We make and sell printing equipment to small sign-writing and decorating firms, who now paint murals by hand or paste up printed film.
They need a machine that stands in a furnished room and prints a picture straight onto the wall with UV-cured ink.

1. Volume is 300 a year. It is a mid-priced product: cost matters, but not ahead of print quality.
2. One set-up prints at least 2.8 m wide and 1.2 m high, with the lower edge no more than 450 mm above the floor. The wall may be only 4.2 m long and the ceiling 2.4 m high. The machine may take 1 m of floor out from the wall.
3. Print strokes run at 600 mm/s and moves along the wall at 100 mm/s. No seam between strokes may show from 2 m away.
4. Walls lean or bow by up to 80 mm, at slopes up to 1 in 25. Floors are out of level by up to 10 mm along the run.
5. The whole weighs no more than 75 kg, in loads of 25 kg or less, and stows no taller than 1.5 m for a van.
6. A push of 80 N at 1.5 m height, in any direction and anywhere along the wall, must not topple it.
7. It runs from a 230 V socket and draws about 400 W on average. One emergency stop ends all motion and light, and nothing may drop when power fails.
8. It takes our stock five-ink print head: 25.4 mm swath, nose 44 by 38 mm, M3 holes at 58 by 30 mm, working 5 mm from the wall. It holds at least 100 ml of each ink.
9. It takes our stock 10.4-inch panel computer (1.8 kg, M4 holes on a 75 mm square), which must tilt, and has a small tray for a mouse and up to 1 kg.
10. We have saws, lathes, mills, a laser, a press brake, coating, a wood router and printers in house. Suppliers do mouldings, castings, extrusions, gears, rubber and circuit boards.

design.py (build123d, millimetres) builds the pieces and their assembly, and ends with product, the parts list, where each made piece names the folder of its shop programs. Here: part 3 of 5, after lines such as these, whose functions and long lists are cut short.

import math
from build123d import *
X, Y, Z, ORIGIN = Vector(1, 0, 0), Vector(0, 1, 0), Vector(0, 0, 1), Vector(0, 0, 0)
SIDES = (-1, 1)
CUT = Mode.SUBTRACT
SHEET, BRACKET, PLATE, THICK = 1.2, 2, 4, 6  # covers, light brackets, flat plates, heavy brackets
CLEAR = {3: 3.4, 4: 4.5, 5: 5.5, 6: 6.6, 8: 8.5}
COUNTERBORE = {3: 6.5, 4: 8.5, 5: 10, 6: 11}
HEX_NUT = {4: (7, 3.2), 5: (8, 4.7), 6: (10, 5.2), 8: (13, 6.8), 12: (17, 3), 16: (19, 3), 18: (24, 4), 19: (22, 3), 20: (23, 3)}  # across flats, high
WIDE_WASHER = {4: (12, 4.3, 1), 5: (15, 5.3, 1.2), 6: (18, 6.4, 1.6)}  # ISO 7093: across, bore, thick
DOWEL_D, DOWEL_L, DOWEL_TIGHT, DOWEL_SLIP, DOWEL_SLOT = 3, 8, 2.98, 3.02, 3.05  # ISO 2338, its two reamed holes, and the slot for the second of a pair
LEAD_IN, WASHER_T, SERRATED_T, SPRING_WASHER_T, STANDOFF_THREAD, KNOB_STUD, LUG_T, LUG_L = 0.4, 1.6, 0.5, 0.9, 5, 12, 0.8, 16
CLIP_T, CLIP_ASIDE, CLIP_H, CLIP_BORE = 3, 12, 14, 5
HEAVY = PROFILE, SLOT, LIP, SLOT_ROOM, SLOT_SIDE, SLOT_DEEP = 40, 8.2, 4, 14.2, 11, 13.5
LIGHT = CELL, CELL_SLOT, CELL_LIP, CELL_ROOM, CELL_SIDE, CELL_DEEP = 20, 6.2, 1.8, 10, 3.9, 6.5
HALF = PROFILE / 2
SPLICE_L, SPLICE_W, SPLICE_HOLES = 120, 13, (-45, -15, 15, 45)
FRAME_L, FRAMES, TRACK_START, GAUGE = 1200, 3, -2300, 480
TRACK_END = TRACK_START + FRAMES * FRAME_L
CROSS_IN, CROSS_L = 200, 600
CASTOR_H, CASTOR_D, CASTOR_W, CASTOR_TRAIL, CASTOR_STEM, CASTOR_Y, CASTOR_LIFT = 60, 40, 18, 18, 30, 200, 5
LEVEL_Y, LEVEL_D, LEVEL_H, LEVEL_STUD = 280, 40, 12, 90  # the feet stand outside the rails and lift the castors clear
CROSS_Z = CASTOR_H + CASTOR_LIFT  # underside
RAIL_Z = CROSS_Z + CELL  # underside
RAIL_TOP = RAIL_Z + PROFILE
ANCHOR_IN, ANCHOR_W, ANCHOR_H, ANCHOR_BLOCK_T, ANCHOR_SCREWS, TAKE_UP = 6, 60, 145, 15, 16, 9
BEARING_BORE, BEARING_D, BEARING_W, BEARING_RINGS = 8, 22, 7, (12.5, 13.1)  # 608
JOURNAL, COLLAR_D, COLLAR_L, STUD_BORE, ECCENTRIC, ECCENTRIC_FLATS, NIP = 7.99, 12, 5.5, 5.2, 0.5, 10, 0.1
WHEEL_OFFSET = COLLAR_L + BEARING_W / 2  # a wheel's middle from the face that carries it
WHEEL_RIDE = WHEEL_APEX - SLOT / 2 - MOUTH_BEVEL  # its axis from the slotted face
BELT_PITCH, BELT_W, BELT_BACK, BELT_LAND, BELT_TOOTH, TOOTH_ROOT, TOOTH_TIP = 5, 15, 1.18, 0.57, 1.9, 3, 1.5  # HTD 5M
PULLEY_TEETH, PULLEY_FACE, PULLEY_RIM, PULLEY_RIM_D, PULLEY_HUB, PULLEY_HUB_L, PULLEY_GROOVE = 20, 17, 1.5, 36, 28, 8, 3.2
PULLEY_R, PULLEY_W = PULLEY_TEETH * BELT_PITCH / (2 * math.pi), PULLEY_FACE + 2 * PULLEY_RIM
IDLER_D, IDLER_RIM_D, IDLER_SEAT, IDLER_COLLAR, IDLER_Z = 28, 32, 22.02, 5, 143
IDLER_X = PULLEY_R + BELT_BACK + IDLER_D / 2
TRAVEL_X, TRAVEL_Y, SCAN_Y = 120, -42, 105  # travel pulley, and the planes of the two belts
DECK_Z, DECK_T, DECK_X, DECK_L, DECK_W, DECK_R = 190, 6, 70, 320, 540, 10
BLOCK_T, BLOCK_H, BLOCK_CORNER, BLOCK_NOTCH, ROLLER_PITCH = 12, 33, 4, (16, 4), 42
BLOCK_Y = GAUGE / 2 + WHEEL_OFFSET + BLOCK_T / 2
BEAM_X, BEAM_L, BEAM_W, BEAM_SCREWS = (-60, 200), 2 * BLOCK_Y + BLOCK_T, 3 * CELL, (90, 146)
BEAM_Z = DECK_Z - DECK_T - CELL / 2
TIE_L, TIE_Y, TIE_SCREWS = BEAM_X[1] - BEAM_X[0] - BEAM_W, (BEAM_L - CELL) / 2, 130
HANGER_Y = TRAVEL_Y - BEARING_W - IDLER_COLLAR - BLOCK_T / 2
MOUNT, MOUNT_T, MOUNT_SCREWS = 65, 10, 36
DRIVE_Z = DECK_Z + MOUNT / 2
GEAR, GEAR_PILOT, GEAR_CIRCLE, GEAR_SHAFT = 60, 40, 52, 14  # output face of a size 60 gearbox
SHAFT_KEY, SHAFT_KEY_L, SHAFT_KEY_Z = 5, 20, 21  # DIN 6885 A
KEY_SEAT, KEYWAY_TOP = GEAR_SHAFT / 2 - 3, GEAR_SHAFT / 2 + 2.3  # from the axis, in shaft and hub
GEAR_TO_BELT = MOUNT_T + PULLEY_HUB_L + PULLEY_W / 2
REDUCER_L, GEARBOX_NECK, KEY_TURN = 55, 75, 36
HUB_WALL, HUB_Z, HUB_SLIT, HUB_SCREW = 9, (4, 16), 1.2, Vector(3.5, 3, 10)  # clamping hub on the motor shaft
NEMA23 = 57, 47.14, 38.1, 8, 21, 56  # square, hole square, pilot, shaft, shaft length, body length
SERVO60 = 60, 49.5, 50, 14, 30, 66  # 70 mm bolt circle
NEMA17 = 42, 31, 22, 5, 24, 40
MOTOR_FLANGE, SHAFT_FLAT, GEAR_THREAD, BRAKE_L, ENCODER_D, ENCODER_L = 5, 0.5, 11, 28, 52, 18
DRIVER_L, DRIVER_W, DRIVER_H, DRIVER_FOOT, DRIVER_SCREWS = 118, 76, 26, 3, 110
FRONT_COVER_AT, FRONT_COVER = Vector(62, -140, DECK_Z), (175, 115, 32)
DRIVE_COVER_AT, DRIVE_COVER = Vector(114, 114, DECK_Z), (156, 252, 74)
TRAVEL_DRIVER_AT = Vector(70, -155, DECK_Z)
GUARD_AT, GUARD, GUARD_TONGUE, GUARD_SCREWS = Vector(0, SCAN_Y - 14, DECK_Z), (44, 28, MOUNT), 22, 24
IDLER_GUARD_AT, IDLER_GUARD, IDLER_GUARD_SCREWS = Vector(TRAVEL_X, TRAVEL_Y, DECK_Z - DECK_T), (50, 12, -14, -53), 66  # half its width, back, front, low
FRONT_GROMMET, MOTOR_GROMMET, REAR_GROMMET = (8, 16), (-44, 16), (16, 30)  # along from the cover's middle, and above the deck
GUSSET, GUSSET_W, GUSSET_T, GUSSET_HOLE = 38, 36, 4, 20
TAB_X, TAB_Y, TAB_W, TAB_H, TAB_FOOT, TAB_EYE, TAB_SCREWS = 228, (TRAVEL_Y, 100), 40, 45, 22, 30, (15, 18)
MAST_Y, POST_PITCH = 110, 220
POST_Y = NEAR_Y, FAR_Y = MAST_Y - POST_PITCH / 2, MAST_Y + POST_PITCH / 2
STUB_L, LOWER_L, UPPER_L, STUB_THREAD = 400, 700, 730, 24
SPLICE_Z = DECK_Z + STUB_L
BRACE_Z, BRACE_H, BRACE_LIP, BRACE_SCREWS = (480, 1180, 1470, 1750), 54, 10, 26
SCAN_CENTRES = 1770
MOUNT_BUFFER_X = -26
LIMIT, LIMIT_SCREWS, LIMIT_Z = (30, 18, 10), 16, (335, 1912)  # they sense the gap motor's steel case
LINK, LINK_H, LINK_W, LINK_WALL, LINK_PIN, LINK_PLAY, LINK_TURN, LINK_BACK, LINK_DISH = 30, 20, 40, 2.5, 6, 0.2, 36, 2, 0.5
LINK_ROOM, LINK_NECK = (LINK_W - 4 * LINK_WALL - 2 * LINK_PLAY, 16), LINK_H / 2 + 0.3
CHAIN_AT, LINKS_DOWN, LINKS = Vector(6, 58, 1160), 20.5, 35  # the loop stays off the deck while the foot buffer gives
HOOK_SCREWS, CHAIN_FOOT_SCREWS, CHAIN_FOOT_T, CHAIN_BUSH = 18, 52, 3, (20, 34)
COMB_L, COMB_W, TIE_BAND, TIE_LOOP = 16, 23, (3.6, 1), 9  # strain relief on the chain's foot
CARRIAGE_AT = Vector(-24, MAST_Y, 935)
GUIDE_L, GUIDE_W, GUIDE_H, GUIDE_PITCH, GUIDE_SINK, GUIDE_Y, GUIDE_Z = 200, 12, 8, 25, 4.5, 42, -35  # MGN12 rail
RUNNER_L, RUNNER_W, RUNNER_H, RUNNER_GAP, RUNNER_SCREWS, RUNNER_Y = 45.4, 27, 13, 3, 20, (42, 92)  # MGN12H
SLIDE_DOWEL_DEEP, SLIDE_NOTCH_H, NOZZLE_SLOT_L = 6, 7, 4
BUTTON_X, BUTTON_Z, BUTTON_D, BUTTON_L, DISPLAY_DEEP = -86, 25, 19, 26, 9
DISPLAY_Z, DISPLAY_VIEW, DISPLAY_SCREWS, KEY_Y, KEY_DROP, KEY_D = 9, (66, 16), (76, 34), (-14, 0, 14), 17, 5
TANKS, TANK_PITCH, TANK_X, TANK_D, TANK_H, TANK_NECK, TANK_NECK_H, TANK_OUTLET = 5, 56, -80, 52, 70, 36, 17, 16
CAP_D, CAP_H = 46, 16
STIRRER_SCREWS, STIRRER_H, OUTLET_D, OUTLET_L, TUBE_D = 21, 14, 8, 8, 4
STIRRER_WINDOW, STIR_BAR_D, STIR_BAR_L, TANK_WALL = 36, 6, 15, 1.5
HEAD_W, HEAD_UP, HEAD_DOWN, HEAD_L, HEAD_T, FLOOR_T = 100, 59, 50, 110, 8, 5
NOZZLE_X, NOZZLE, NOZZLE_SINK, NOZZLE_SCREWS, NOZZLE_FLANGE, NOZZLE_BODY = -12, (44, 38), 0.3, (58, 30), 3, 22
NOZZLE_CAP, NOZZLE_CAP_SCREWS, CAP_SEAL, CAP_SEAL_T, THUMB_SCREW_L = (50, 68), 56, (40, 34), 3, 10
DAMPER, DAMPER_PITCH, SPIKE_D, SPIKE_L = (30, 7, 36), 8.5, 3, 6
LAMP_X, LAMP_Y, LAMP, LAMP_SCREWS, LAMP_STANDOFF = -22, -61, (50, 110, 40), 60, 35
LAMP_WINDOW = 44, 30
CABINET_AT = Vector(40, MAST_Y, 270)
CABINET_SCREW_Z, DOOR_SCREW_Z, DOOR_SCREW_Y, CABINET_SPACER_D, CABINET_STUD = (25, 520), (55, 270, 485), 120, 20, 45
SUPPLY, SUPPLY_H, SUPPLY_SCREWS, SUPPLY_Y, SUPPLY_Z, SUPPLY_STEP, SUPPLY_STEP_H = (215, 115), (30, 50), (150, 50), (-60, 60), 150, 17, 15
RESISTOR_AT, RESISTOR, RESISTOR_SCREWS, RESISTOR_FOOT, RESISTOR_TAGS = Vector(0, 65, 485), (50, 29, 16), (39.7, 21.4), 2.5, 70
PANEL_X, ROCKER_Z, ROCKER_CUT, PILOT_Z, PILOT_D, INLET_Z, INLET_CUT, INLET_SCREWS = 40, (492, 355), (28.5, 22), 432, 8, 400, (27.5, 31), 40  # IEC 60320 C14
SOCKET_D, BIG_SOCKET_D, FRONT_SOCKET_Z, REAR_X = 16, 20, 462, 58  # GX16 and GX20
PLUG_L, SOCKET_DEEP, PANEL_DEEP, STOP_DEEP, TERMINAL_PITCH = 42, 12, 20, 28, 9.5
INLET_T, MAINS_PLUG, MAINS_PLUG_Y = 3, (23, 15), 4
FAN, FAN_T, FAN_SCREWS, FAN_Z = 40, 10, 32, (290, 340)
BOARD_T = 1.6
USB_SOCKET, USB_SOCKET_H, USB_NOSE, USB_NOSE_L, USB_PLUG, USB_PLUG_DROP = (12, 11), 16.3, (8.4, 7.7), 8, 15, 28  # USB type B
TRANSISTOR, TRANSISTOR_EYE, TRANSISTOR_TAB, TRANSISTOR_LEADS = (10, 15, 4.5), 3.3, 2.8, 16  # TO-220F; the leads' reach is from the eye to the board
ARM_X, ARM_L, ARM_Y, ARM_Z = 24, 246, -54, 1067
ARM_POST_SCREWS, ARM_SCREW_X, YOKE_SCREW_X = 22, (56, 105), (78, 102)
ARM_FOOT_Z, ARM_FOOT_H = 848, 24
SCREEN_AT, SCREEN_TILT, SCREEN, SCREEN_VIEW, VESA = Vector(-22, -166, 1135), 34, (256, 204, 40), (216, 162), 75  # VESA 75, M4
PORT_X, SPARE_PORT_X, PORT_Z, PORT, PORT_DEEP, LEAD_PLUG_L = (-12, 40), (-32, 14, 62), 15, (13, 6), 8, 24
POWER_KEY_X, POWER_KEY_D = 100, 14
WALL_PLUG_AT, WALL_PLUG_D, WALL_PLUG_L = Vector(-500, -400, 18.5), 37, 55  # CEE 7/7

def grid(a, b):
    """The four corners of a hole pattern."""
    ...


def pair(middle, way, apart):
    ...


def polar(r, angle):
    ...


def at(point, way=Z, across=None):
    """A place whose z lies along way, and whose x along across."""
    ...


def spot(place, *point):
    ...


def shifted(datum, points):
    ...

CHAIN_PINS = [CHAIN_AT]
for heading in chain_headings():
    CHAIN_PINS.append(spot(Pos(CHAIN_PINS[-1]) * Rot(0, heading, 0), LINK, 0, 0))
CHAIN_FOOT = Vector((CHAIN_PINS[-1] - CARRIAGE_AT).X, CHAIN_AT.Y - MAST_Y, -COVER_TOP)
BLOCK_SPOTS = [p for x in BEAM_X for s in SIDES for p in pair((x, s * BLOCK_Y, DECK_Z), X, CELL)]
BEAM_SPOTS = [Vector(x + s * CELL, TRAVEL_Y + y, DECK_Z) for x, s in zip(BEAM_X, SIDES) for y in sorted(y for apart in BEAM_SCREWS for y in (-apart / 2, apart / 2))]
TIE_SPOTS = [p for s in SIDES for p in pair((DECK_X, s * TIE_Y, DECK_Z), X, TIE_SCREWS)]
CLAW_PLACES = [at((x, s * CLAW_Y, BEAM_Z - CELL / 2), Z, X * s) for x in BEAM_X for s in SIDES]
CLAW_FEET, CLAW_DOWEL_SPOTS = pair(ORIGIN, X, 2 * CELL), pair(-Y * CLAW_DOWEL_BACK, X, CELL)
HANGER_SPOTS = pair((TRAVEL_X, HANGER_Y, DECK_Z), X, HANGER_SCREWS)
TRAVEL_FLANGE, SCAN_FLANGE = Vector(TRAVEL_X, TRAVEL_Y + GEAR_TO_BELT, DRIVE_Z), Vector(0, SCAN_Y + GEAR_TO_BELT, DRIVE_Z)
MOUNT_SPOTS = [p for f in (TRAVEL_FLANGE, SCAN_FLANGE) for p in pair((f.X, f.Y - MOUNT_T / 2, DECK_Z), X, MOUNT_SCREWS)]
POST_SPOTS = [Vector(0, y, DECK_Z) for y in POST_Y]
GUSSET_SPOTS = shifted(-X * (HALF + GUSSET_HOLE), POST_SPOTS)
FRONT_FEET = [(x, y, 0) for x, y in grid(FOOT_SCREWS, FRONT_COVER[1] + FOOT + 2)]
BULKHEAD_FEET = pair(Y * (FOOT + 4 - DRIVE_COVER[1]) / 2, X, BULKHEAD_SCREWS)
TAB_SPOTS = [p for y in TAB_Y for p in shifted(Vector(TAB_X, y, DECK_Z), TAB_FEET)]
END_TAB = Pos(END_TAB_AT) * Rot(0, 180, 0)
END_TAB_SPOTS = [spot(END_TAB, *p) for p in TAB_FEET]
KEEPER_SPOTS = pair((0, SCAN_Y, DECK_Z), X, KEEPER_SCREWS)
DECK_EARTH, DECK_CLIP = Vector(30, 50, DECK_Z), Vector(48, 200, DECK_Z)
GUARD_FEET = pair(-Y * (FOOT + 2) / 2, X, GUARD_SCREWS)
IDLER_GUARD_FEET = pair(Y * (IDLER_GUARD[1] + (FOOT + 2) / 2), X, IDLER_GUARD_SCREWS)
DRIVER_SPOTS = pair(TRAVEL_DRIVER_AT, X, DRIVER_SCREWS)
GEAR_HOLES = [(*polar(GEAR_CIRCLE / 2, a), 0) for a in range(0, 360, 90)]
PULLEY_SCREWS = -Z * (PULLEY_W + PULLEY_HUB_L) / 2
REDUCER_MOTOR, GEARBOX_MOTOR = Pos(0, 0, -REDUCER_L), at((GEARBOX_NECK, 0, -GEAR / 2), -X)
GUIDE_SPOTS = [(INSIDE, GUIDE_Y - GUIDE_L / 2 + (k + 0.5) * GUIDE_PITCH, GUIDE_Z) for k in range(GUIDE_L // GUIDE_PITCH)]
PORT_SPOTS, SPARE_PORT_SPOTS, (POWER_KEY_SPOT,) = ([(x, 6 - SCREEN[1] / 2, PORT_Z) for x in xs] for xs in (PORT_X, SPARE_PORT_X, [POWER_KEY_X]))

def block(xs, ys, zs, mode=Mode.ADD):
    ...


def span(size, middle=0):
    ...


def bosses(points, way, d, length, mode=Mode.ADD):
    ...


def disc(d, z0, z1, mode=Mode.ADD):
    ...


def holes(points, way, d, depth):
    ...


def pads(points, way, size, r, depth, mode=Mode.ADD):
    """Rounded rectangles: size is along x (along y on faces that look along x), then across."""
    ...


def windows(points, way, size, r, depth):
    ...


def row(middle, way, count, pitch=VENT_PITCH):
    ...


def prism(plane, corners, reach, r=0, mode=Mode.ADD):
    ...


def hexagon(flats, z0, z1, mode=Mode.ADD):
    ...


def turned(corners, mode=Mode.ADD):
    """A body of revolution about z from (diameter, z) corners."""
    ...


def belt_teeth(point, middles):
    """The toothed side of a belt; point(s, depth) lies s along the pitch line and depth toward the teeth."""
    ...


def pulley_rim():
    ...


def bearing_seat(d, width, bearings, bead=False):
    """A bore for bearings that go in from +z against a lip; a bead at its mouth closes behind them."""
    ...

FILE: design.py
def make_gusset():
    with BuildPart() as gusset:
        prism(Plane.XZ, [(0, 0), (0, GUSSET), (-GUSSET_T, GUSSET), (-GUSSET, GUSSET_T), (-GUSSET, 0)], span(GUSSET_W))
        block((-GUSSET, -GUSSET_T), span(GUSSET_W - 6), (GUSSET_T, GUSSET), CUT)
        holes([Z * GUSSET_HOLE], -X, CLEAR[6], GUSSET_T)
        holes([-X * GUSSET_HOLE], Z, CLEAR[6], GUSSET_T)
    return gusset.part


def make_star_knob():
    with BuildPart() as knob:
        disc(14, 0, 10)
        with BuildSketch(Plane.XY.offset(10)) as lobes:
            Circle(16)
            with PolarLocations(18, 7):
                Circle(5, mode=CUT)
            fillet(lobes.vertices(), 1.5)
        extrude(amount=11)
        disc(6, -KNOB_STUD, 0)
    return knob.part


def make_castor_fork():
    axle = CASTOR_D / 2 - CASTOR_H
    with BuildPart() as fork:
        prism(Plane.XZ, [(-15, -9), (CASTOR_TRAIL - 7, axle - 6), (CASTOR_TRAIL + 7, axle - 6), (CASTOR_TRAIL + 4, -9)], span(CASTOR_W + 8), r=3)
        block(span(4 * CASTOR_TRAIL), span(CASTOR_W + 4), (-CASTOR_H, -12), CUT)
        disc(34, -10, 0)
        disc(8, 0, CASTOR_STEM)
        block((10, 48), span(CASTOR_W), (-12, -10))  # brake pedal
        bosses([(CASTOR_TRAIL, -CASTOR_W / 2 - 6, axle)], Y, 6, CASTOR_W + 12)
    return fork.part


def make_castor_wheel():
    with BuildPart() as wheel:
        disc(CASTOR_D, *span(CASTOR_W))
        fillet(wheel.edges().filter_by(GeomType.CIRCLE), 4)
        disc(14, *span(CASTOR_W + 3.6))
        Hole(3.05)
    return wheel.part


def make_levelling_foot():
    with BuildPart() as foot:
        turned([(0, 0), (LEVEL_D, 0), (LEVEL_D, LEVEL_H / 4), (LEVEL_D / 2, 2 * LEVEL_H / 3), (0, 2 * LEVEL_H / 3)])
        hexagon(HEX_NUT[8][0], 0, LEVEL_H)
        disc(8, 0, LEVEL_H + LEVEL_STUD)
    return foot.part


# Belts and drives
def make_scan_belt():
    """Cut from the roll: its two ends meet under the clamp on the carriage, and it hangs slack when the mast is folded. Drawn closed and taut"""
    half = SCAN_CENTRES + math.pi * PULLEY_R

    def point(s, depth):
        side, s, r = 1 if s % (2 * half) < half else -1, s % half, PULLEY_R - depth
        x, y = (r, s) if s < SCAN_CENTRES else (r * math.cos((s - SCAN_CENTRES) / PULLEY_R), SCAN_CENTRES + r * math.sin((s - SCAN_CENTRES) / PULLEY_R))
        return side * x, side * (y - SCAN_CENTRES / 2)

    with BuildSketch() as back:
        SlotCenterToCenter(SCAN_CENTRES, 2 * (PULLEY_R + BELT_BACK), rotation=90)
    teeth = Wire.make_polygon(belt_teeth(point, range(0, round(2 * half), BELT_PITCH)))
    section = Pos(0, 0, -BELT_W / 2) * Face(back.sketch.wire(), [teeth])
    with BuildPart() as belt:
        extrude(section, amount=BELT_W, dir=Z, clean=False)
    return belt.part


def make_travel_belt():
    length = TRACK_END - TRACK_START - 2 * (ANCHOR_IN + TAKE_UP)
    teeth = belt_teeth(lambda s, depth: (s, -depth), [(k + 0.5) * BELT_PITCH for k in range(length // BELT_PITCH)])
    ends = [(length - 0.5, -BELT_LAND), (length - 0.5, BELT_BACK), (0.5, BELT_BACK), (0.5, -BELT_LAND)]
    with BuildPart() as belt:
        extrude(Face(Wire.make_polygon([(x, y, -BELT_W / 2) for x, y in teeth + ends])), amount=BELT_W, dir=Z, clean=False)
    return belt.part


def make_travel_belt_loop():
    """The bight of the travel belt, from idler over pulley to idler. It moves on with the base, so it is drawn apart from the straight run"""
    rise, quarter = DRIVE_Z - IDLER_Z, math.pi * PULLEY_R / 2

    def point(s, depth):
        r = PULLEY_R - depth
        return (r * math.sin(s / PULLEY_R), r * math.cos(s / PULLEY_R)) if abs(s) < quarter else (math.copysign(r, s), quarter - abs(s))

    count = int((quarter + rise - TOOTH_ROOT) // BELT_PITCH)
    land, back = PULLEY_R - BELT_LAND, PULLEY_R + BELT_BACK
    with BuildPart() as loop:
        with BuildSketch(Plane.XY.offset(-BELT_W / 2)):
            with BuildLine():
                Polyline((-land, -rise), *belt_teeth(point, [k * BELT_PITCH for k in range(-count, count + 1)]), (land, -rise))
                ThreePointArc((back, 0), (0, back), (-back, 0))
                for s in SIDES:
                    inner, outer = ([(s * (IDLER_X + x), y - rise) for x, y in (polar(IDLER_X - r, a) for a in (180, 205, 235))] for r in (back, land))
                    Line((s * back, 0), inner[0])
                    ThreePointArc(*inner)
                    ThreePointArc(*outer)
                    Line(inner[-1], outer[-1])
            make_face()
        extrude(amount=BELT_W, dir=Z)
    return loop.part


def make_drive_pulley():
    """A key takes the torque; one set screw on the key and one on the shaft take up the play."""
    with BuildPart() as pulley:
        pulley_rim()
        disc(PULLEY_HUB, -PULLEY_W / 2 - PULLEY_HUB_L, -PULLEY_W / 2)
        Hole(GEAR_SHAFT / 2)
        block(span(SHAFT_KEY), (0, KEYWAY_TOP), span(2 * PULLEY_W), CUT)
        for way in (X, Y):
            holes([PULLEY_SCREWS], way, 4, PULLEY_HUB)
    return pulley.part


def key_outline(mode=Mode.ADD):
    with BuildSketch(Plane(at((0, KEY_SEAT, SHAFT_KEY_Z), Y))) as outline:
        SlotOverall(SHAFT_KEY_L, SHAFT_KEY, rotation=90)
    extrude(outline.sketch, amount=SHAFT_KEY, dir=Y, mode=mode)


def make_shaft_key():
    with BuildPart() as key:
        key_outline()
    return key.part

def make_top_idler():
    with BuildPart() as idler:
        pulley_rim()
        bearing_seat(IDLER_SEAT, PULLEY_W, 2)
    return idler.part


def gear_face():
    disc(GEAR_PILOT - 0.04, 0, 3)
    holes(GEAR_HOLES, -Z, 5, GEAR_THREAD)


def motor_seat(place, motor):
    """Pilot recess, four threads, room for the clamping hub and a hole for its key; the motor's shaft points along the place's z."""
    way = Plane(place).z_dir
    holes([place.position], way, motor[2] + 0.04, 3)
    holes([spot(place, x, y, 0) for x, y in grid(motor[1], motor[1])], way, 4, GEAR_THREAD)
    holes([place.position], way, motor[3] + 2 * HUB_WALL + 2, HUB_Z[1] + NIP)
    holes([spot(place, *hub_screw(motor))], Plane(place).y_dir, COUNTERBORE[4], GEAR)


def hub_screw(motor):
    return HUB_SCREW + X * motor[3] / 2


def clamping_hub(motor):
    shaft, shaft_l = motor[3:5]
    disc(shaft + 2 * HUB_WALL, *HUB_Z)
    disc(shaft, 0, shaft_l + 1, CUT)
    block((0, GEAR), span(HUB_SLIT), (0, shaft_l + 1), CUT)
    holes([hub_screw(motor)], Y, COUNTERBORE[4] - 1, GEAR)
    holes([hub_screw(motor)], -Y, CLEAR[4], HUB_SCREW.Y)
    holes([hub_screw(motor)], -Y, 4, GEAR)


def output_shaft(inner_end):
    disc(GEAR_SHAFT - 0.02, inner_end, GEAR_TO_BELT + PULLEY_W / 2)
    key_outline(CUT)


def make_reducer_housing():
    with BuildPart() as housing:
        disc(GEAR, 15 - REDUCER_L, 0)
        pads([-Z * REDUCER_L], Z, (NEMA23[0], NEMA23[0]), 4, 15)
        gear_face()
        motor_seat(REDUCER_MOTOR, NEMA23)
        turned([(0, 3), (GEAR_SHAFT + 0.1, 3), (GEAR_SHAFT + 0.1, -14), (42, -14), (42, -28), (20.1, -28), (20.1, -REDUCER_L), (0, -REDUCER_L)][::-1], CUT)
    return housing.part


def make_reducer_output():
    with BuildPart() as carrier:
        output_shaft(-20)
        disc(41, -26, -14.1)
    return carrier.part


def make_reducer_input():
    with BuildPart() as sun:
        disc(20, 4, REDUCER_L - 26.5)
        clamping_hub(NEMA23)
    return sun.part


def make_gearbox_housing():
    with BuildPart() as housing:
        pads([ORIGIN], -Z, (GEAR, GEAR), 4, GEAR)
        bosses([-Z * GEAR / 2], X, 52, GEARBOX_NECK)
        pads([GEARBOX_MOTOR.position], -X, (SERVO60[0], SERVO60[0]), 4, 15)
        gear_face()
        motor_seat(GEARBOX_MOTOR, SERVO60)
        disc(GEAR_SHAFT + 0.1, 4 - GEAR, 3, CUT)
        disc(46, -52, -42, CUT)
        holes([GEARBOX_MOTOR.position], -X, 24.1, GEARBOX_NECK)
    return housing.part


def make_gearbox_output():
    with BuildPart() as crown:
        output_shaft(4.1 - GEAR)
        disc(45, -51.9, -42.5)
    return crown.part


def make_gearbox_input():
    with BuildPart() as pinion:
        disc(24, 4, GEARBOX_NECK - 10)
        clamping_hub(SERVO60)
    return pinion.part


def motor_case(square, screws, pilot, shaft, shaft_l, length):
    pads([ORIGIN], -Z, (square, square), 4, length)
    disc(pilot, 0, 2)
    disc(shaft + 0.1, 2 - length, 2, CUT)
    disc(square / 2 + 0.6, 10 - length, -10, CUT)


def make_flange_motor(motor):
    square, screws, length = motor[0], motor[1], motor[5]
    with BuildPart() as case:
        motor_case(*motor)
        windows([(x, y, -MOTOR_FLANGE) for x, y in grid(square, square)], -Z, (19, 19), 4, length)
        holes([(x, y, 0) for x, y in grid(screws, screws)], -Z, CLEAR[4], MOTOR_FLANGE)
    return case.part


def make_rotor(motor):
    square, _, _, shaft, shaft_l, length = motor
    with BuildPart() as rotor:
        disc(shaft, 2.1 - length, shaft_l)
        disc(square / 2, 10.1 - length, -10.1)
        block(span(shaft), (shaft / 2 - SHAFT_FLAT, shaft), (6, shaft_l), CUT)
    return rotor.part


def make_gap_motor():
    with BuildPart() as case:
        motor_case(*NEMA17)
        holes([(x, y, 0) for x, y in grid(NEMA17[1], NEMA17[1])], -Z, 3, 5)
    return case.part


def make_scan_brake():
    with BuildPart() as brake:
        block(span(SERVO60[0]), span(SERVO60[0]), (-BRAKE_L, 0))
        chamfer(brake.edges().filter_by(Axis.Z), 17)
    return brake.part


def make_encoder():
    with BuildPart() as encoder:
        disc(ENCODER_D, -ENCODER_L, 0)
        fillet(encoder.edges().sort_by(Axis.Z)[0], 3)
    return encoder.part


def make_driver():
    with BuildPart() as driver:
        block(span(DRIVER_L), span(DRIVER_W), (0, DRIVER_FOOT))
        block(span(DRIVER_L - 20), (-DRIVER_W / 2, DRIVER_W / 2 - 10), (0, DRIVER_H))
        pads(row((0, DRIVER_W / 2 - 5, 0), X, 3, 30), Z, (26, 10), 0, 20)  # plug-in terminals
        windows(row((0, -5, DRIVER_H), X, 10), -Z, (3, 50), 0, 2)
        holes(pair(ORIGIN, X, DRIVER_SCREWS), Z, CLEAR[4], DRIVER_FOOT)
    return driver.part


def guide_section(play):
    w, waist = GUIDE_W / 2 + play, GUIDE_W / 2 - 1 + play
    half = [(w, 0), (w, 3.6), (waist, 4.6), (waist, 5.4), (w, 6.4), (w, GUIDE_H + play)]
    return half + [(-y, z) for y, z in half[::-1]]


def make_guide_rail():
    with BuildPart() as rail:
        prism(Plane.YZ, guide_section(0), span(GUIDE_L))
        with Locations(*row(Z * GUIDE_H, X, len(GUIDE_SPOTS), GUIDE_PITCH)):
            CounterBoreHole(1.75, 3, GUIDE_SINK)
    return rail.part


def make_guide_runner():
    with BuildPart() as runner:
        block(span(RUNNER_L - 13), span(RUNNER_W), (RUNNER_GAP, RUNNER_H))
        block(span(RUNNER_L), span(RUNNER_W - 1), (RUNNER_GAP, RUNNER_H - 0.5))
        prism(Plane.YZ, guide_section(0.03), span(RUNNER_L), mode=CUT)
        holes([(x, y, RUNNER_H) for x, y in grid(RUNNER_SCREWS, RUNNER_SCREWS)], -Z, 3, 4)
    return runner.part


# Drag chain
def link_cheeks(pivot, toward, outer):
    """The pair of round-ended side plates at one pivot: the outer ones have the eyes, the inner ones the pins."""
    face = LINK_W / 2 - (0 if outer else LINK_WALL + LINK_PLAY)
    with BuildSketch(Plane.XZ.offset(-face), Plane.XZ.offset(face - LINK_WALL)) as cheeks:
        with Locations((pivot, 0)):
            Circle(LINK_H / 2)
        with Locations(((pivot + toward) / 2, 0)):
            Rectangle(abs(toward - pivot), LINK_H)
    extrude(cheeks.sketch, amount=LINK_WALL)
    for s in SIDES:
        if outer:
            holes([(pivot, s * face, 0)], -Y * s, LINK_PIN + LINK_PLAY, LINK_WALL)
            holes([(pivot, s * face, 0)], -Y * s, LINK_H - 2 * LINK_WALL, LINK_DISH)
        else:
            bosses([(pivot, s * face, 0)], Y * s, LINK_PIN, LINK_WALL)
            holes([(pivot, s * face, 0)], Y * s, LINK_PIN / 2, LINK_WALL)


def link_frame(xs):
    block(xs, span(LINK_W), span(LINK_H))
    block(xs, span(LINK_ROOM[0]), span(LINK_ROOM[1]), CUT)


def make_chain_link():
    with BuildPart() as link:
        link_frame((LINK_NECK, LINK - LINK_NECK))
        link_cheeks(0, LINK / 2, outer=True)
        link_cheeks(LINK, LINK / 2, outer=False)
        block((3, LINK - 3), span(LINK_ROOM[0] - 0.6), (LINK_ROOM[1] / 2, LINK_H / 2))
        windows(pair((LINK / 2, 0, LINK_H / 2), Y, LINK_ROOM[0] + LINK_WALL), -Z, (5, 1.5), 0, 1.5)  # where a blade prises the crossbar open
    return link.part


def make_chain_hook():
    back, screws = HALF - CHAIN_AT.X, CHAIN_AT.Z - BRACE_Z[1]
    with BuildPart() as hook:
        link_frame((screws - 10, -LINK_NECK))
        link_cheeks(0, -LINK / 2, outer=False)
        block((screws - 10, -LINK_NECK), span(LINK_W), (LINK_H / 2, back))
        holes(pair((screws, 0, back), Y, HOOK_SCREWS), -Z, 4, back)
    return hook.part


def make_chain_foot():
    top = (CARRIAGE_AT + CHAIN_FOOT - CHAIN_PINS[-1]).Z
    with BuildPart() as foot:
        block((top - CHAIN_FOOT_T, top), span(CHAIN_FOOT_SCREWS + 10), span(LINK_H))
        pads([X * top], X, CHAIN_BUSH[::-1], 3, 2 * SHEET)
        windows([X * top], X, LINK_ROOM, 0, 2 * SHEET)
        block((top, top + COMB_L), span(COMB_W), (-LINK_H / 2, -LINK_ROOM[1] / 2))
        block((top + COMB_L - 3, top + COMB_L), span(COMB_W + 4), (-LINK_H / 2, -LINK_ROOM[1] / 2))
        link_frame((LINK_NECK, top))
        link_cheeks(0, top, outer=True)
        holes(pair(X * top, Y, CHAIN_FOOT_SCREWS), -X, CLEAR[4], CHAIN_FOOT_T)
    return foot.part


def make_cable_tie():
    wide, thick = TIE_BAND
    with BuildPart() as tie:
        pads([ORIGIN], -Z, (TIE_LOOP + 2 * thick, COMB_W + 2 * thick), thick, wide)
        windows([ORIGIN], -Z, (TIE_LOOP, COMB_W), 0, wide)
        pads([(0, COMB_W / 2 + 2.5, 0)], -Z, (5, 4), 0.5, wide)  # head
    return tie.part


# Ink, head and lamp
def make_ink_tank():
    top = TANK_H + TANK_NECK_H
    with BuildPart() as tank:
        disc(TANK_D, 0, TANK_H - NIP)
        fillet(tank.edges().filter_by(GeomType.CIRCLE), 2)
        disc(TANK_NECK, TANK_H - 1, top)
        bosses([Y * TANK_OUTLET], -Z, OUTLET_D, OUTLET_L)
        disc(TANK_D - 2 * TANK_WALL, TANK_WALL, TANK_H - TANK_WALL, CUT)
        disc(TANK_NECK - 4, TANK_H - 2, top, CUT)
        holes([(0, TANK_OUTLET, 2)], -Z, 2.5, OUTLET_L + 2)
        holes([(0, TANK_OUTLET, -OUTLET_L)], Z, TUBE_D, OUTLET_L - 1)
    return tank.part


def make_tank_cap():
    with BuildPart() as cap:
        disc(CAP_D, 2 - CAP_H, 2)
        fillet(cap.edges().sort_by(Axis.Z)[-1], 1.5)
        holes([(*polar(CAP_D / 2 + 0.8, a), -1) for a in range(0, 360, 20)], -Z, 3.5, CAP_H)
        disc(TANK_NECK, -CAP_H, 0, CUT)
        disc(24, 1.5, 2, CUT)
        Hole(0.5)  # breather
    return cap.part


def make_stirrer():
    with BuildPart() as stirrer:  # a magnetic stirrer under the white tank
        disc(22, -STIRRER_H, SHEET - 2 * NIP)
        block(span(12), (-STIRRER_SCREWS, 0), (-5, 0))
        pads([-Y * STIRRER_SCREWS], -Z, (2 * STIRRER_SCREWS + 8, 8), 3, 5)
        holes(pair(-Y * STIRRER_SCREWS, X, 2 * STIRRER_SCREWS), -Z, 3, 5)
    return stirrer.part


def make_stir_bar():
    with BuildPart() as bar:
        with BuildSketch(Plane.YZ):
            RegularPolygon(STIR_BAR_D / 2, 8, major_radius=False, rotation=360 / 16)
        extrude(amount=STIR_BAR_L / 2, both=True)
    return bar.part


def make_print_head():
    with BuildPart() as head:
        pads([ORIGIN], -Z, NOZZLE, 4, HEAD_T - NOZZLE_SINK)
        windows(row(-Z * (HEAD_T - NOZZLE_SINK), Y, 6, 4.5), Z, (25.4, 0.6), 0, 0.2)  # nozzle rows
        pads([ORIGIN], Z, (NOZZLE_SCREWS[0] + 10, 46), 3, NOZZLE_FLANGE)
        pads([ORIGIN], Z, (NOZZLE[0], 46), 3, NOZZLE_BODY)
        bosses(row(Z * NOZZLE_BODY, Y, TANKS, DAMPER_PITCH), Z, SPIKE_D, SPIKE_L)
        holes([(x, y, 0) for x, y in grid(*NOZZLE_SCREWS)], Z, CLEAR[3], NOZZLE_FLANGE)
        hole, slot = pair(ORIGIN, X, NOZZLE_SCREWS[0])
        holes([hole], Z, DOWEL_SLIP, NOZZLE_FLANGE)
        with BuildSketch(Plane(at(slot))):
            SlotOverall(NOZZLE_SLOT_L, DOWEL_SLOT)
        extrude(amount=NOZZLE_FLANGE, mode=CUT)
    return head.part


def make_cap_seal():
    with BuildPart() as seal:
        pads([ORIGIN], Z, CAP_SEAL, 4, CAP_SEAL_T)
        windows([ORIGIN], Z, [side - 4 for side in CAP_SEAL], 2, CAP_SEAL_T - 1)
    return seal.part


def make_damper():
    with BuildPart() as damper:
        block(span(DAMPER[0]), span(DAMPER[1]), (0, DAMPER[2]))
        chamfer(damper.edges().filter_by(Axis.Y), 5)
        hexagon(DAMPER[1], DAMPER[2], DAMPER[2] + SPIKE_L)  # tube nut
        holes([ORIGIN], Z, SPIKE_D - 0.04, SPIKE_L + 1)
    return damper.part


def make_uv_lamp():
    width, length, high = LAMP
    with BuildPart() as lamp:
        block(span(width), span(length), (-high, 0))
        for s in SIDES:
            windows(row((s * width / 2, 0, -high / 2), Z, 6, 5), -X * s, (length - 22, 2.5), 0, 14)  # fins
        holes([(0, -length / 2, -high / 2)], Y, high - 5, 6)  # fan
        bosses([(0, -length / 2, -high / 2)], Y, 16, 6)
        windows([(0, length / 2, -high / 2)], -Y, LAMP_WINDOW, 2, 2)
        holes(pair(ORIGIN, Y, LAMP_SCREWS), -Z, CLEAR[4], high)
    return lamp.part


def make_lamp_window():
    with BuildPart() as window:
        pads([ORIGIN], Z, LAMP_WINDOW, 2, 6)
    return window.part


# Sensors, switches and electrics
def make_barrel(d, length, out):
    """A threaded barrel that stands out of its bracket by out."""
    with BuildPart() as barrel:
        disc(d, out - length, out)
        chamfer(barrel.edges().filter_by(GeomType.CIRCLE), 0.6)
        disc(d - 4, out - 0.5, out, CUT)
    return barrel.part


def make_limit_sensor():
    with BuildPart() as sensor:
        pads([ORIGIN], Z, LIMIT[:2], 1.5, LIMIT[2])
        holes(pair(ORIGIN, X, LIMIT_SCREWS), Z, CLEAR[3], LIMIT[2])
    return sensor.part


def make_lit_button():
    with BuildPart() as button:
        turned([(0, -BUTTON_L), (BUTTON_D, -BUTTON_L), (BUTTON_D, 0), (22, 0), (22, 1), (19, 2), (15, 2), (15, 1.2), (14, 1.2), (14, 2.5), (0, 2.5)])
    return button.part


def make_display():
    posts = [(x, y, 0) for x, y in grid(*DISPLAY_SCREWS)]
    with BuildPart() as display:
        block(span(DISPLAY_SCREWS[0] + 8), span(DISPLAY_SCREWS[1] + 10), (-DISPLAY_DEEP, BOARD_T - DISPLAY_DEEP))
        block(span(DISPLAY_VIEW[0] + 3), span(DISPLAY_VIEW[1] + 6), (-DISPLAY_DEEP, -0.2))
        bosses(posts, -Z, 6, DISPLAY_DEEP)
        holes(posts, -Z, 3, 6)
        bosses([(x, -KEY_DROP, -DISPLAY_DEEP) for x in KEY_Y], Z, KEY_D, DISPLAY_DEEP + 2.5)
    return display.part


def make_transistor():
    width, length, thick = TRANSISTOR
    with BuildPart() as transistor:
        block((TRANSISTOR_EYE - length, TRANSISTOR_EYE), span(width), (0, TRANSISTOR_TAB))
        block((TRANSISTOR_EYE - length, -TRANSISTOR_EYE), span(width), (0, thick))
        pads(row((-TRANSISTOR_LEADS, 0, TRANSISTOR_TAB), Y, 3, 2.54), X, (1.6, 0.7), 0, length / 2)  # the leads are drawn as far as their shoulders
        Hole(1.6)
    return transistor.part


def make_usb_socket():
    with BuildPart() as socket:
        pads([ORIGIN], -Z, USB_SOCKET, 0.5, USB_SOCKET_H)
        windows([ORIGIN], -Z, USB_NOSE, 1, USB_NOSE_L)
    return socket.part


def make_usb_plug():
    with BuildPart() as plug:
        pads([Z], -Z, USB_NOSE, 1, USB_NOSE_L + 1)
        pads([Z], Z, (USB_PLUG, USB_PLUG), 2, USB_PLUG)
        bosses([Z * (1 + USB_PLUG / 2)], -Y, 8, USB_PLUG_DROP)
    return plug.part


def make_supply(high):
    length, width = SUPPLY
    with BuildPart() as supply:
        block(span(length), span(width), (0, high))
        block((length / 2 - SUPPLY_STEP, length / 2), span(width - 4), (SUPPLY_STEP_H, high), CUT)
        bosses(row(((length - SUPPLY_STEP) / 2, 0, SUPPLY_STEP_H), Y, 9, TERMINAL_PITCH), Z, 6, 2)
        holes([(-45, 0, high)], -Z, 58, 1.5)  # fan
        holes([(x, y, 0) for x, y in grid(*SUPPLY_SCREWS)], Z, 4, 6)
    return supply.part


def make_braking_resistor():
    length, width, high = RESISTOR
    with BuildPart() as resistor:
        block(span(length), span(width), (0, RESISTOR_FOOT))
        block(span(length), span(14), (0, high))
        windows(row(Z * high, Y, 3, 4), -Z, (length, 1.5), 0, 2)  # fins
        bosses([(-RESISTOR_TAGS / 2, 0, high / 2)], X, 3, RESISTOR_TAGS)
        holes([Vector(RESISTOR_SCREWS) * (s / 2) for s in SIDES], Z, CLEAR[3], RESISTOR_FOOT)
    return resistor.part


def make_rocker_switch():
    w, h = ROCKER_CUT
    with BuildPart() as switch:
        pads([ORIGIN], Z, (w + 2.5, h + 3), 1.5, 2)
        pads([ORIGIN], -Z, (w - 0.2, h - 0.2), 1, PANEL_DEEP)
        prism(Plane.XZ, [(-11, 2), (11, 2), (11, 7), (0, 4), (-11, 3)], span(h - 5))
        prism(Plane.XZ, [(-w / 2 - 0.5, -SHEET), (0.5 - w / 2, -8), (w / 2 - 0.5, -8), (w / 2 + 0.5, -SHEET)], span(6))  # snap wings
    return switch.part


def make_pilot_lamp():
    with BuildPart() as lamp:
        turned([(0, -PANEL_DEEP), (PILOT_D, -PANEL_DEEP), (PILOT_D, -6), (PILOT_D + 0.9, -SHEET), (PILOT_D, -SHEET), (PILOT_D, 0), (10, 0), (10, 1.5), (6, 3), (0, 3)])
    return lamp.part


def make_mains_inlet():
    w, h = INLET_CUT
    with BuildPart() as inlet:
        prism(Plane.XY, [(26, -4), (26, 4), (15, 17), (-15, 17), (-26, 4), (-26, -4), (-15, -17), (15, -17)], (0, INLET_T), r=3)
        pads([ORIGIN], -Z, (w - 0.4, h - 0.4), 2, PANEL_DEEP)
        windows([(0, MAINS_PLUG_Y, INLET_T)], -Z, MAINS_PLUG, 2, 17)
        windows([(0, -11, INLET_T)], -Z, (22, 6), 0.5, 0.6)  # fuse drawer
        holes(pair(ORIGIN, X, INLET_SCREWS), Z, CLEAR[3], INLET_T)
    return inlet.part


def make_mains_plug():
    with BuildPart() as plug:
        pads([ORIGIN], -Z, MAINS_PLUG, 2, 16)
        pads([ORIGIN], Z, (MAINS_PLUG[0] + 3, MAINS_PLUG[1] + 3), 4, 26)
        turned([(0, 26), (14, 26), (10, PLUG_L), (0, PLUG_L)])
    return plug.part


def make_wall_plug():
    with BuildPart() as plug:
        turned([(0, 0), (10, 0), (14, 18), (28, 24), (WALL_PLUG_D, 36), (WALL_PLUG_D, WALL_PLUG_L), (0, WALL_PLUG_L)])
        bosses(pair(Z * WALL_PLUG_L, X, 19), Z, 4.8, 19)
    return plug.part


def make_lead_plug():
    with BuildPart() as plug:
        pads([ORIGIN], -Z, PORT, 0.5, PORT_DEEP - 0.5)
        pads([ORIGIN], Z, (PORT[0] + 3, PORT[1] + 3), 2.5, LEAD_PLUG_L - 7)
        disc(7, 0, LEAD_PLUG_L)
    return plug.part


def make_round_socket(d):
    with BuildPart() as socket:
        disc(d, -SOCKET_DEEP, 10)
        disc(d + 3, -SHEET - 2.5, -SHEET)
        disc(d - 3, 1, 10, CUT)
    return socket.part


def make_round_plug(d):
    with BuildPart() as plug:
        turned([(0, 2), (d - 3.1, 2), (d - 3.1, 10), (d, 10), (d, 4), (d + 3, 4), (d + 3, 14), (d + 0.5, 14), (d + 0.5, 27), (d - 4, 33), (d - 4, PLUG_L), (0, PLUG_L)])
        block(span(d + 1), span(6), (PLUG_L - 7, PLUG_L - 1))  # cable clamp
    return plug.part


def make_stop_button():
    with BuildPart() as button:
        turned([(0, -STOP_DEEP), (SOCKET_D, -STOP_DEEP), (SOCKET_D, 0), (21, 0), (21, 6), (14, 6), (14, 13), (30, 15), (30, 23), (24, 27), (0, 27)])
    return button.part


def make_reset_button():
    with BuildPart() as button:
        turned([(0, -BUTTON_L), (SOCKET_D, -BUTTON_L), (SOCKET_D, 0), (18, 0), (18, 1), (SOCKET_D, 2), (12, 2), (12, 1.5), (0, 1.5)])
    return button.part


def make_fan():
    with BuildPart() as fan:
        pads([ORIGIN], Z, (FAN, FAN), 3, FAN_T)
        Hole(FAN / 2 - 1.5)
        disc(20, 0, FAN_T - 1)
        block(span(FAN), span(3), (0, 1.5))
        with Locations(*[Rot(0, 0, k * 360 / 7) * Pos(13, 0, 5.5) * Rot(35, 0, 0) for k in range(7)]):
            Box(9, 8, 0.8)
        holes([(x, y, 0) for x, y in grid(FAN_SCREWS, FAN_SCREWS)], Z, 3, FAN_T)
    return fan.part


def make_computer():
    width, high, thick = SCREEN
    with BuildPart() as computer:
        pads([ORIGIN], Z, (width - 16, high - 12), 6, thick - 10)
        pads([Z * (thick - 10)], Z, (width, high), 8, 10)
        chamfer(computer.edges().group_by(Axis.Z)[-1], 1.5)
        windows([Z * thick], -Z, SCREEN_VIEW, 1, 2)
        holes([(0, -(high + SCREEN_VIEW[1]) / 4, thick)], -Z, 5, 0.6)  # light sensor
        windows(PORT_SPOTS + SPARE_PORT_SPOTS, Y, PORT, 0.5, PORT_DEEP)
        holes([POWER_KEY_SPOT], Y, POWER_KEY_D - 2, PORT_DEEP)
        windows([p for middle in pair(ORIGIN, X, 176) for p in row(middle, X, 5)], Z, (3, 120), 0, 2)  # cooling ribs
        bosses([(width / 2 - 8, -70, 22)], X, 12, 26)  # receiver of the mouse
        for s in SIDES:  # two aerials, folded along the top
            bosses([(s * 100, high / 2 - 6, PORT_Z)], Y, 9, 12)
            bosses([(s * 100, high / 2 + 1, PORT_Z)], -X * s, 8, 90)
        holes([(x, y, 0) for x, y in grid(VESA, VESA)], Z, 4, 8)
    return computer.part


def make_power_key():
    d = POWER_KEY_D
    with BuildPart() as key:
        turned([(0, -PORT_DEEP), (d - 2, -PORT_DEEP), (d - 2, 0), (d, 0), (d - 2, 1.5), (d - 6, 1.5), (d - 6, 0.8), (0, 0.8)])
    return key.part


def make_screen_glass():
    with BuildPart() as glass:
        pads([ORIGIN], Z, [side - 2.4 for side in SCREEN_VIEW], 1, 1.6)
    return glass.part


# Assembly. Each fit_ function puts its copies in the order of work and returns the steps, or adds them to the list it is given.
# The screws of wheels, claws, idlers, pulleys, pinion and pivots go in with medium thread locker; the earth studs go in dry.
PLACES, BODIES, JOINS, JOINTS, COUPLES, STOPS = {}, {"track": []}, [], [], [], []


def copy_of(body, piece, place):
    PLACES.setdefault(piece, []).append(place)
    BODIES.setdefault(body, []).append(f"{piece}-{len(PLACES[piece])}")
    return BODIES[body][-1]


def put_unit(steps, parts, way=Z, travel=60, **otherwise):
    names = [copy_of(*part) for part in parts]
    steps.append({"put": names, **(otherwise or {"from": way, "travel": travel})})
    return names


def put(steps, body, piece, places, way=Z, travel=60, **otherwise):
    return put_unit(steps, [(body, piece, place) for place in places], way, travel, **otherwise)


def put_group(steps, name, inner, way=Z, travel=60, **otherwise):
    steps += [{"group": name, "steps": inner}, {"put": ["@" + name], **(otherwise or {"from": way, "travel": travel})}]


def fasten(steps, body, piece, points, way, grip=0, travel=45):
    """Screws, nuts and other round parts that come from way and seat grip before the points."""
    return put(steps, body, piece, [at(Vector(p) + way * grip, way) for p in points], way, travel)


def slide_in(steps, body, piece, points, face, way, travel):
    """Nuts that run into the slot under points, from the profile's end."""
    return put(steps, body, piece, [at(p, face, way) for p in points], way, travel)


def join(copies, other, how):
    JOINS.extend([name, other, how] for name in copies)


def clinch(steps, body, d, points, way, grip, sheet):
    join(fasten(steps, body, f"Clinch nut M{d}", points, way, grip, 12), sheet, "press")


def joint(name, kind, on, moves, point, axis, **more):
    JOINTS.append({"name": name, "type": kind, "on": on, "moves": moves, "at": point, "axis": axis, **more})


def ends(name, limits, *pairs):
    STOPS.extend({"joint": name, "at": limit, "between": between} for limit, between in zip(limits, pairs))
    return list(limits)


def stack_lugs(steps, stud, way, level, lugs):
    """Lugs that point the given ways, under a spring washer; gives the height of the stack."""
    for k, toward in enumerate(lugs):
        put(steps, "base", "Earth lug", [at(stud + way * (level + k * LUG_T), way, toward)], way)
    fasten(steps, "base", "Spring washer", [stud], way, level + len(lugs) * LUG_T)
    return level + len(lugs) * LUG_T + SPRING_WASHER_T


def fit_earth(steps, stud, way, outside, *tiers):
    """A screw through a spot that is masked from the powder, where a serrated washer bites the steel. Each tier of lugs has a nut of its own."""
    if outside:
        fasten(steps, "base", "Serrated washer", [stud], -way)
        put(steps, "base", "Earth lug", [at(stud - way * SERRATED_T, -way, outside)], -way)
    fasten(steps, "base", "Button screw M4x12", [stud], -way, SERRATED_T + LUG_T if outside else 0)
    fasten(steps, "base", "Serrated washer", [stud], way, SHEET)
    level = SHEET + SERRATED_T
    for lugs in tiers:
        level = stack_lugs(steps, stud, way, level, lugs)
        fasten(steps, "base", "Nut M4", [stud], way, level)
        level += HEX_NUT[4][1]


def with_bearings(carrier, name, piece, middle, way, count):
    steps = []
    wheel, = put(steps, name, piece, [at(middle, way)])
    for p in row(middle - way * BEARING_W / 2, way, count, BEARING_W):
        outer, _ = put_unit(steps, [(name, "Bearing outer ring", at(p, way)), (carrier, "Bearing inner ring", at(p, way))], way, 25)
        join([outer], wheel, "press" if count == 1 else "glue")  # behind a bead in the acetal wheels, with retaining compound in the aluminium idlers
    joint(name, "hinge", carrier, name, middle, way)
    return wheel, steps


def fit_wheel(steps, carrier, name, piece, middle, way, stud="Wheel stud"):
    bearings, seat, screw = (2, IDLER_COLLAR + BEARING_W, "Button screw M5x30") if stud == "Idler stud" else (1, WHEEL_OFFSET, "Button screw M5x20")
    _, inner = with_bearings(carrier, name, piece, middle, way, bearings)
    put(inner, carrier, stud, [at(middle - way * seat, way, -Z)], -way, 25)
    put_group(steps, name, inner, way, 30)
    fasten(steps, carrier, screw, [middle - Z * (ECCENTRIC if stud == "Eccentric stud" else 0)], way, bearings * BEARING_W / 2, 32)


def fit_track():
    steps, joints = [], [TRACK_START + k * FRAME_L for k in range(FRAMES)]
    for number, start in enumerate(joints, 1):
        frame, crossings = [], (start + CROSS_IN, start + FRAME_L - CROSS_IN)
        members = [*crossings, *[x for x in (TRACK_START + CELL, TRACK_END - CELL) if start < x < start + FRAME_L]]  # the track's two ends stand on feet of their own
        put(frame, "track", "Cross member", [at((x, 0, CROSS_Z + CELL / 2), Y) for x in members])
        for x in set(crossings) & {TRACK_START + CROSS_IN, TRACK_END - CROSS_IN}:
            slide_in(frame, "track", "Small slot nut M5", pair((x, TRAVEL_Y, RAIL_Z), X, CELL), Z, -Y, CROSS_L / 2)
        put(frame, "track", "Track rail", [at((start, s * GAUGE / 2, RAIL_Z + HALF), X) for s in SIDES])
        bolts = [Vector(middle + x, y, RAIL_Z) for middle in members for x, y in grid(CELL, GAUGE)]
        slide_in(frame, "track", "Slot nut M5", bolts, -Z, X, FRAME_L)
        fasten(frame, "track", "Wide washer M5", bolts, -Z, CELL)  # they bridge the cross member's slots
        fasten(frame, "track", "Button screw M5x30", bolts, -Z, CELL + WIDE_WASHER[5][2])
        castors, feet = ([Vector(x, s * y, CROSS_Z) for x in xs for s in SIDES] for xs, y in ((crossings, CASTOR_Y), (members, LEVEL_Y)))
        for leg in castors:
            put_unit(frame, [("track", "Castor fork", Pos(leg)), ("track", "Castor wheel", Pos(leg) * at((CASTOR_TRAIL, 0, CASTOR_D / 2 - CASTOR_H), Y))], -Z)
        for leg in feet:  # a 13 mm spanner turns the flange nut from the side, and the nut on top locks the height
            jack = []
            foot, = put(jack, "track", "Levelling foot", [Pos(leg.X, leg.Y, 0)])
            put(jack, "track", "Levelling nut", [at(leg, -Z)])
            put_group(frame, foot.lower(), jack, -Z)
        fasten(frame, "track", "Nut M8", castors + feet, Z, CELL)
        if number > 1:
            seams = pair((start, 0, RAIL_Z), Y, GAUGE)
            put(steps, "track", "Splice bar", [at(p + Z * LIP, -Z) for p in seams], X, SPLICE_L)
        put_group(steps, f"track frame {number}", frame, X, SPLICE_L)
        if number > 1:
            fasten(steps, "track", "Fishplate", seams, -Z)
            fasten(steps, "track", "Button screw M6x16", [p + X * x for p in seams for x in SPLICE_HOLES], -Z, PLATE)
    return steps


def fit_drive(axis, flange, gear, motor_seat_place, motor, extras):
    """Motor, 5:1 gear, mount and pulley, built on the bench."""
    steps, place = [], at(flange, -Y)
    title, pulley_body, rotor_body = axis.capitalize(), f"{axis} pulley", f"{axis} rotor"
    motor_place, turned_place = place * motor_seat_place, place * Rot(0, 0, KEY_TURN)
    back = -Plane(motor_place).z_dir
    put(steps, "base", "Motor mount", [place])
    _, output, sun = put_unit(steps, [("base", f"{gear} housing", place), (pulley_body, f"{gear} output", turned_place), (rotor_body, f"{gear} input", motor_place)], Y)
    fasten(steps, "base", "Button screw M5x20", [spot(place, *p) for p in GEAR_HOLES], -Y, MOUNT_T)
    _, rotor, *_ = put_unit(steps, [("base", f"{title} motor", motor_place), (rotor_body, f"{title} rotor", motor_place),
                                    *[("base", piece, motor_place * Pos(0, 0, -motor[5] - behind)) for piece, behind in extras]], back)
    fasten(steps, "base", "Cap screw M4x12", [spot(motor_place, x, y, 0) for x, y in grid(motor[1], motor[1])], back, MOTOR_FLANGE)
    fasten(steps, rotor_body, "Cap screw M4x10", [spot(motor_place, *hub_screw(motor))], Plane(motor_place).y_dir)
    hub, keyed = turned_place * Pos(0, 0, GEAR_TO_BELT), Plane(turned_place)
    put(steps, pulley_body, "Shaft key", [turned_place], keyed.y_dir, 20)
    put(steps, pulley_body, "Drive pulley", [hub], -Y)
    for way, tip in ((keyed.y_dir, KEY_SEAT + SHAFT_KEY), (keyed.x_dir, GEAR_SHAFT / 2)):
        fasten(steps, pulley_body, "Set screw M4x6", [spot(hub, *PULLEY_SCREWS)], way, tip + 6)
    join([sun], rotor, "clamp")
    joint(pulley_body, "hinge", "base", pulley_body, flange - Y * GEAR_TO_BELT, Y)
    joint(rotor_body, "hinge", "base", rotor_body, motor_place.position, back)
    COUPLES.append({"follows": rotor_body, "drive": pulley_body, "ratio": 5, "between": [sun, output], "unit": True})
    return steps


def fit_claws(steps):
    for place in CLAW_PLACES:
        pinned, feet = [], [spot(place, *p) for p in CLAW_FEET]
        slide_in(steps, "base", "Small slot nut M5", feet, -Z, Plane(place).y_dir, BEAM_L / 2)
        claw, = put(pinned, "base", "Rail claw", [place])
        join(fasten(pinned, "base", "Dowel pin", [spot(place, *p) for p in CLAW_DOWEL_SPOTS], Z, -PLATE, 12), claw, "press")
        put_group(steps, claw.lower(), pinned, -Z)
        fasten(steps, "base", "Button screw M5x10", feet, -Z, PLATE)

def fit_base():
    steps = []
    put(steps, "base", "Deck", [Pos(0, 0, DECK_Z)])
    put(steps, "base", "Deck tie", [at((DECK_X, s * TIE_Y, BEAM_Z), X) for s in SIDES], -Z)
    slide_in(steps, "base", "Small slot nut M5", shifted(-Z * DECK_T, TIE_SPOTS), Z, X, TIE_L)
    fasten(steps, "base", "Button screw M5x12", TIE_SPOTS, Z)
    put(steps, "base", "Deck beam", [at((x, 0, BEAM_Z), Y) for x in BEAM_X], -Z)
    slide_in(steps, "base", "Small slot nut M5", shifted(-Z * DECK_T, BEAM_SPOTS), Z, Y, BEAM_L)
    fasten(steps, "base", "Button screw M5x12", BEAM_SPOTS, Z)
    put(steps, "base", "Roller block", [at((x, s * BLOCK_Y, BEAM_Z - CELL / 2), -Y) for x in BEAM_X for s in SIDES], -Z)
    fasten(steps, "base", "Button screw M5x40", BLOCK_SPOTS, Z)
    rollers = [(p, s) for x in BEAM_X for s in SIDES for p in pair((x, s * GAUGE / 2, RAIL_TOP + WHEEL_RIDE), X, ROLLER_PITCH)]
    for number, (middle, s) in enumerate(rollers, 1):
        fit_wheel(steps, "base", f"roller {number}", "Black wheel", middle, -Y * s)
    fit_claws(steps)
    put(steps, "base", "Belt keeper", [Pos(0, SCAN_Y, DECK_Z)])
    fasten(steps, "base", "Cap screw M4x16", KEEPER_SPOTS, -Z, DECK_T)
    put_group(steps, "travel drive", fit_drive("travel", TRAVEL_FLANGE, "Reducer", REDUCER_MOTOR, NEMA23, [("Travel encoder", 0)]))
    put_group(steps, "scan drive", fit_drive("scan", SCAN_FLANGE, "Gearbox", GEARBOX_MOTOR, SERVO60, [("Scan brake", 0), ("Scan encoder", BRAKE_L)]))
    fasten(steps, "base", "Cap screw M5x16", MOUNT_SPOTS, -Z, DECK_T)
    put(steps, "base", "Idler hanger", [at((TRAVEL_X, HANGER_Y, DECK_Z - DECK_T), -Y)], -Z)
    fasten(steps, "base", "Button screw M5x20", HANGER_SPOTS, Z)
    for number, middle in enumerate(pair((TRAVEL_X, TRAVEL_Y, IDLER_Z), X, 2 * IDLER_X), 1):
        fit_wheel(steps, "base", f"idler {number}", "Belt idler", middle, Y, "Idler stud")
    put(steps, "base", "Stub post", [Pos(p) for p in POST_SPOTS])
    fasten(steps, "base", "Cap screw M8x25", POST_SPOTS, -Z, DECK_T)
    heels = shifted(Vector(-HALF, 0, GUSSET_HOLE), POST_SPOTS)
    slide_in(steps, "base", "Slot nut M6", heels, -X, Z, STUB_L)
    put(steps, "base", "Gusset", [Pos(p - X * HALF) for p in POST_SPOTS])
    fasten(steps, "base", "Button screw M6x16", heels, -X, GUSSET_T)
    fasten(steps, "base", "Button screw M6x10", GUSSET_SPOTS, Z, GUSSET_T)
    fasten(steps, "base", "Foot buffer", [SCAN_FLANGE + Vector(MOUNT_BUFFER_X, -MOUNT_T / 2, MOUNT / 2)], Z)
    put(steps, "base", "Pulley guard", [Pos(GUARD_AT)], -Y, 40)
    fasten(steps, "base", "Button screw M4x6", shifted(GUARD_AT, GUARD_FEET), Z, SHEET)
    put(steps, "base", "Travel driver", [Pos(TRAVEL_DRIVER_AT)])
    fasten(steps, "base", "Button screw M4x8", DRIVER_SPOTS, Z, DRIVER_FOOT)
    fasten(steps, "base", "Serrated washer", [DECK_EARTH], Z)
    fasten(steps, "base", "Button screw M4x8", [DECK_EARTH], Z, stack_lugs(steps, DECK_EARTH, Z, SERRATED_T, [Y]))
    fit_cover(steps, "Front cover", FRONT_COVER_AT, FRONT_FEET, "Grommet", FRONT_GROMMET, FRONT_COVER[1] / 2)
    fit_cover(steps, "Drive bulkhead", DRIVE_COVER_AT, BULKHEAD_FEET, "Grommet", MOTOR_GROMMET, -DRIVE_COVER[1] / 2)
    put(steps, "base", "Sensor tab", [Pos(TAB_X, y, DECK_Z) for y in TAB_Y])
    fasten(steps, "base", "Button screw M4x6", TAB_SPOTS, Z, BRACKET)
    for piece, y in zip(("Home sensor", "Obstacle sensor"), TAB_Y):
        fit_barrel(steps, "base", piece, "Panel nut M12", Vector(TAB_X, y, DECK_Z + TAB_EYE), X)
    put(steps, "base", "Sensor tab", [END_TAB], -Z)
    fasten(steps, "base", "Button screw M4x6", END_TAB_SPOTS, -Z, BRACKET)
    fit_barrel(steps, "base", "End sensor", "Panel nut M12", spot(END_TAB, 0, 0, TAB_EYE), -X)  # it and the home sensor each see their anchor 25 mm before the buffer
    put(steps, "base", "Idler guard", [Pos(IDLER_GUARD_AT)], -Z)  # after the end sensor, whose rear nut comes in from this side
    fasten(steps, "base", "Button screw M4x6", shifted(IDLER_GUARD_AT, IDLER_GUARD_FEET), -Z, SHEET)
    fasten(steps, "base", "Cable clip", [DECK_CLIP], -Z, DECK_T)
    fasten(steps, "base", "Button screw M4x8", [DECK_CLIP], -Z, DECK_T + CLIP_T)
    return steps


def fit_cover(steps, piece, datum, feet, grommet, hole, y, **otherwise):
    cover = []
    put(cover, "base", piece, [Pos(datum)])
    fasten(cover, "base", grommet, [datum + Vector(hole[0], y, hole[1])], Y if y > 0 else -Y)
    put_group(steps, piece.lower(), cover, Z, 90, **otherwise)
    fasten(steps, "base", "Button screw M4x6", shifted(datum, feet), Z, SHEET)


def fit_barrel(steps, body, piece, nut, eye, way):
    """A threaded sensor between two nuts; eye lies on the bracket's face toward way."""
    fasten(steps, body, piece, [eye], way, 0, 60)
    put(steps, body, nut, [at(eye - way * BRACKET, -way)], -way, 50)
    fasten(steps, body, nut, [eye], way, 0, 20)


def on_posts(z, apart=0):
    """Points on the right slots of both posts."""
    return [Vector(HALF, y, z + s * apart / 2) for y in POST_Y for s in (SIDES if apart else (0,))]


def fit_brace(steps, body, z):
    put(steps, body, "Cross brace", [Pos(HALF, MAST_Y, z)], X)
    fasten(steps, body, "Button screw M6x12", on_posts(z, BRACE_SCREWS), X, BRACKET)


def fit_limit(steps, body, z, travel):
    screws = pair((0, FAR_Y - HALF, z), Z, LIMIT_SCREWS)
    slide_in(steps, body, "Slot nut M3", screws, -Y, Z, travel)
    put(steps, body, "Limit sensor", [at((0, FAR_Y - HALF, z), -Y, Z)], -Y)
    fasten(steps, body, "Button screw M3x20", screws, -Y, LIMIT[2])


def fit_splice(steps, body, middle, face, travel):
    bar, = put(steps, body, "Splice bar", [at(middle - face * LIP, face, Z)], Z, travel)
    return bar, fasten(steps, body, "Set screw M6x10", [middle + Z * z for z in SPLICE_HOLES], face, 10 - SLOT_DEEP)


def fit_lower_mast(steps):
    cabinet_z = [CABINET_AT.Z + z for z in CABINET_SCREW_Z]
    slide_in(steps, "base", "Slot nut M6", on_posts(cabinet_z[0]) + on_posts(BRACE_Z[0], BRACE_SCREWS), X, Z, STUB_L)
    fit_brace(steps, "base", BRACE_Z[0])
    fit_limit(steps, "base", LIMIT_Z[0], STUB_L)
    put(steps, "base", "Lower post", [Pos(0, y, SPLICE_Z) for y in POST_Y])
    for x, y in grid(PROFILE, POST_PITCH):
        fit_splice(steps, "base", Vector(x, MAST_Y + y, SPLICE_Z), X * (x / HALF), LOWER_L + SPLICE_L)
    arm = [p for z in (ARM_FOOT_Z, ARM_Z) for p in on_posts(z, ARM_POST_SCREWS)[:2]]
    slide_in(steps, "base", "Slot nut M6", on_posts(cabinet_z[1]) + arm + on_posts(BRACE_Z[1], BRACE_SCREWS), X, Z, LOWER_L)
    fit_brace(steps, "base", BRACE_Z[1])
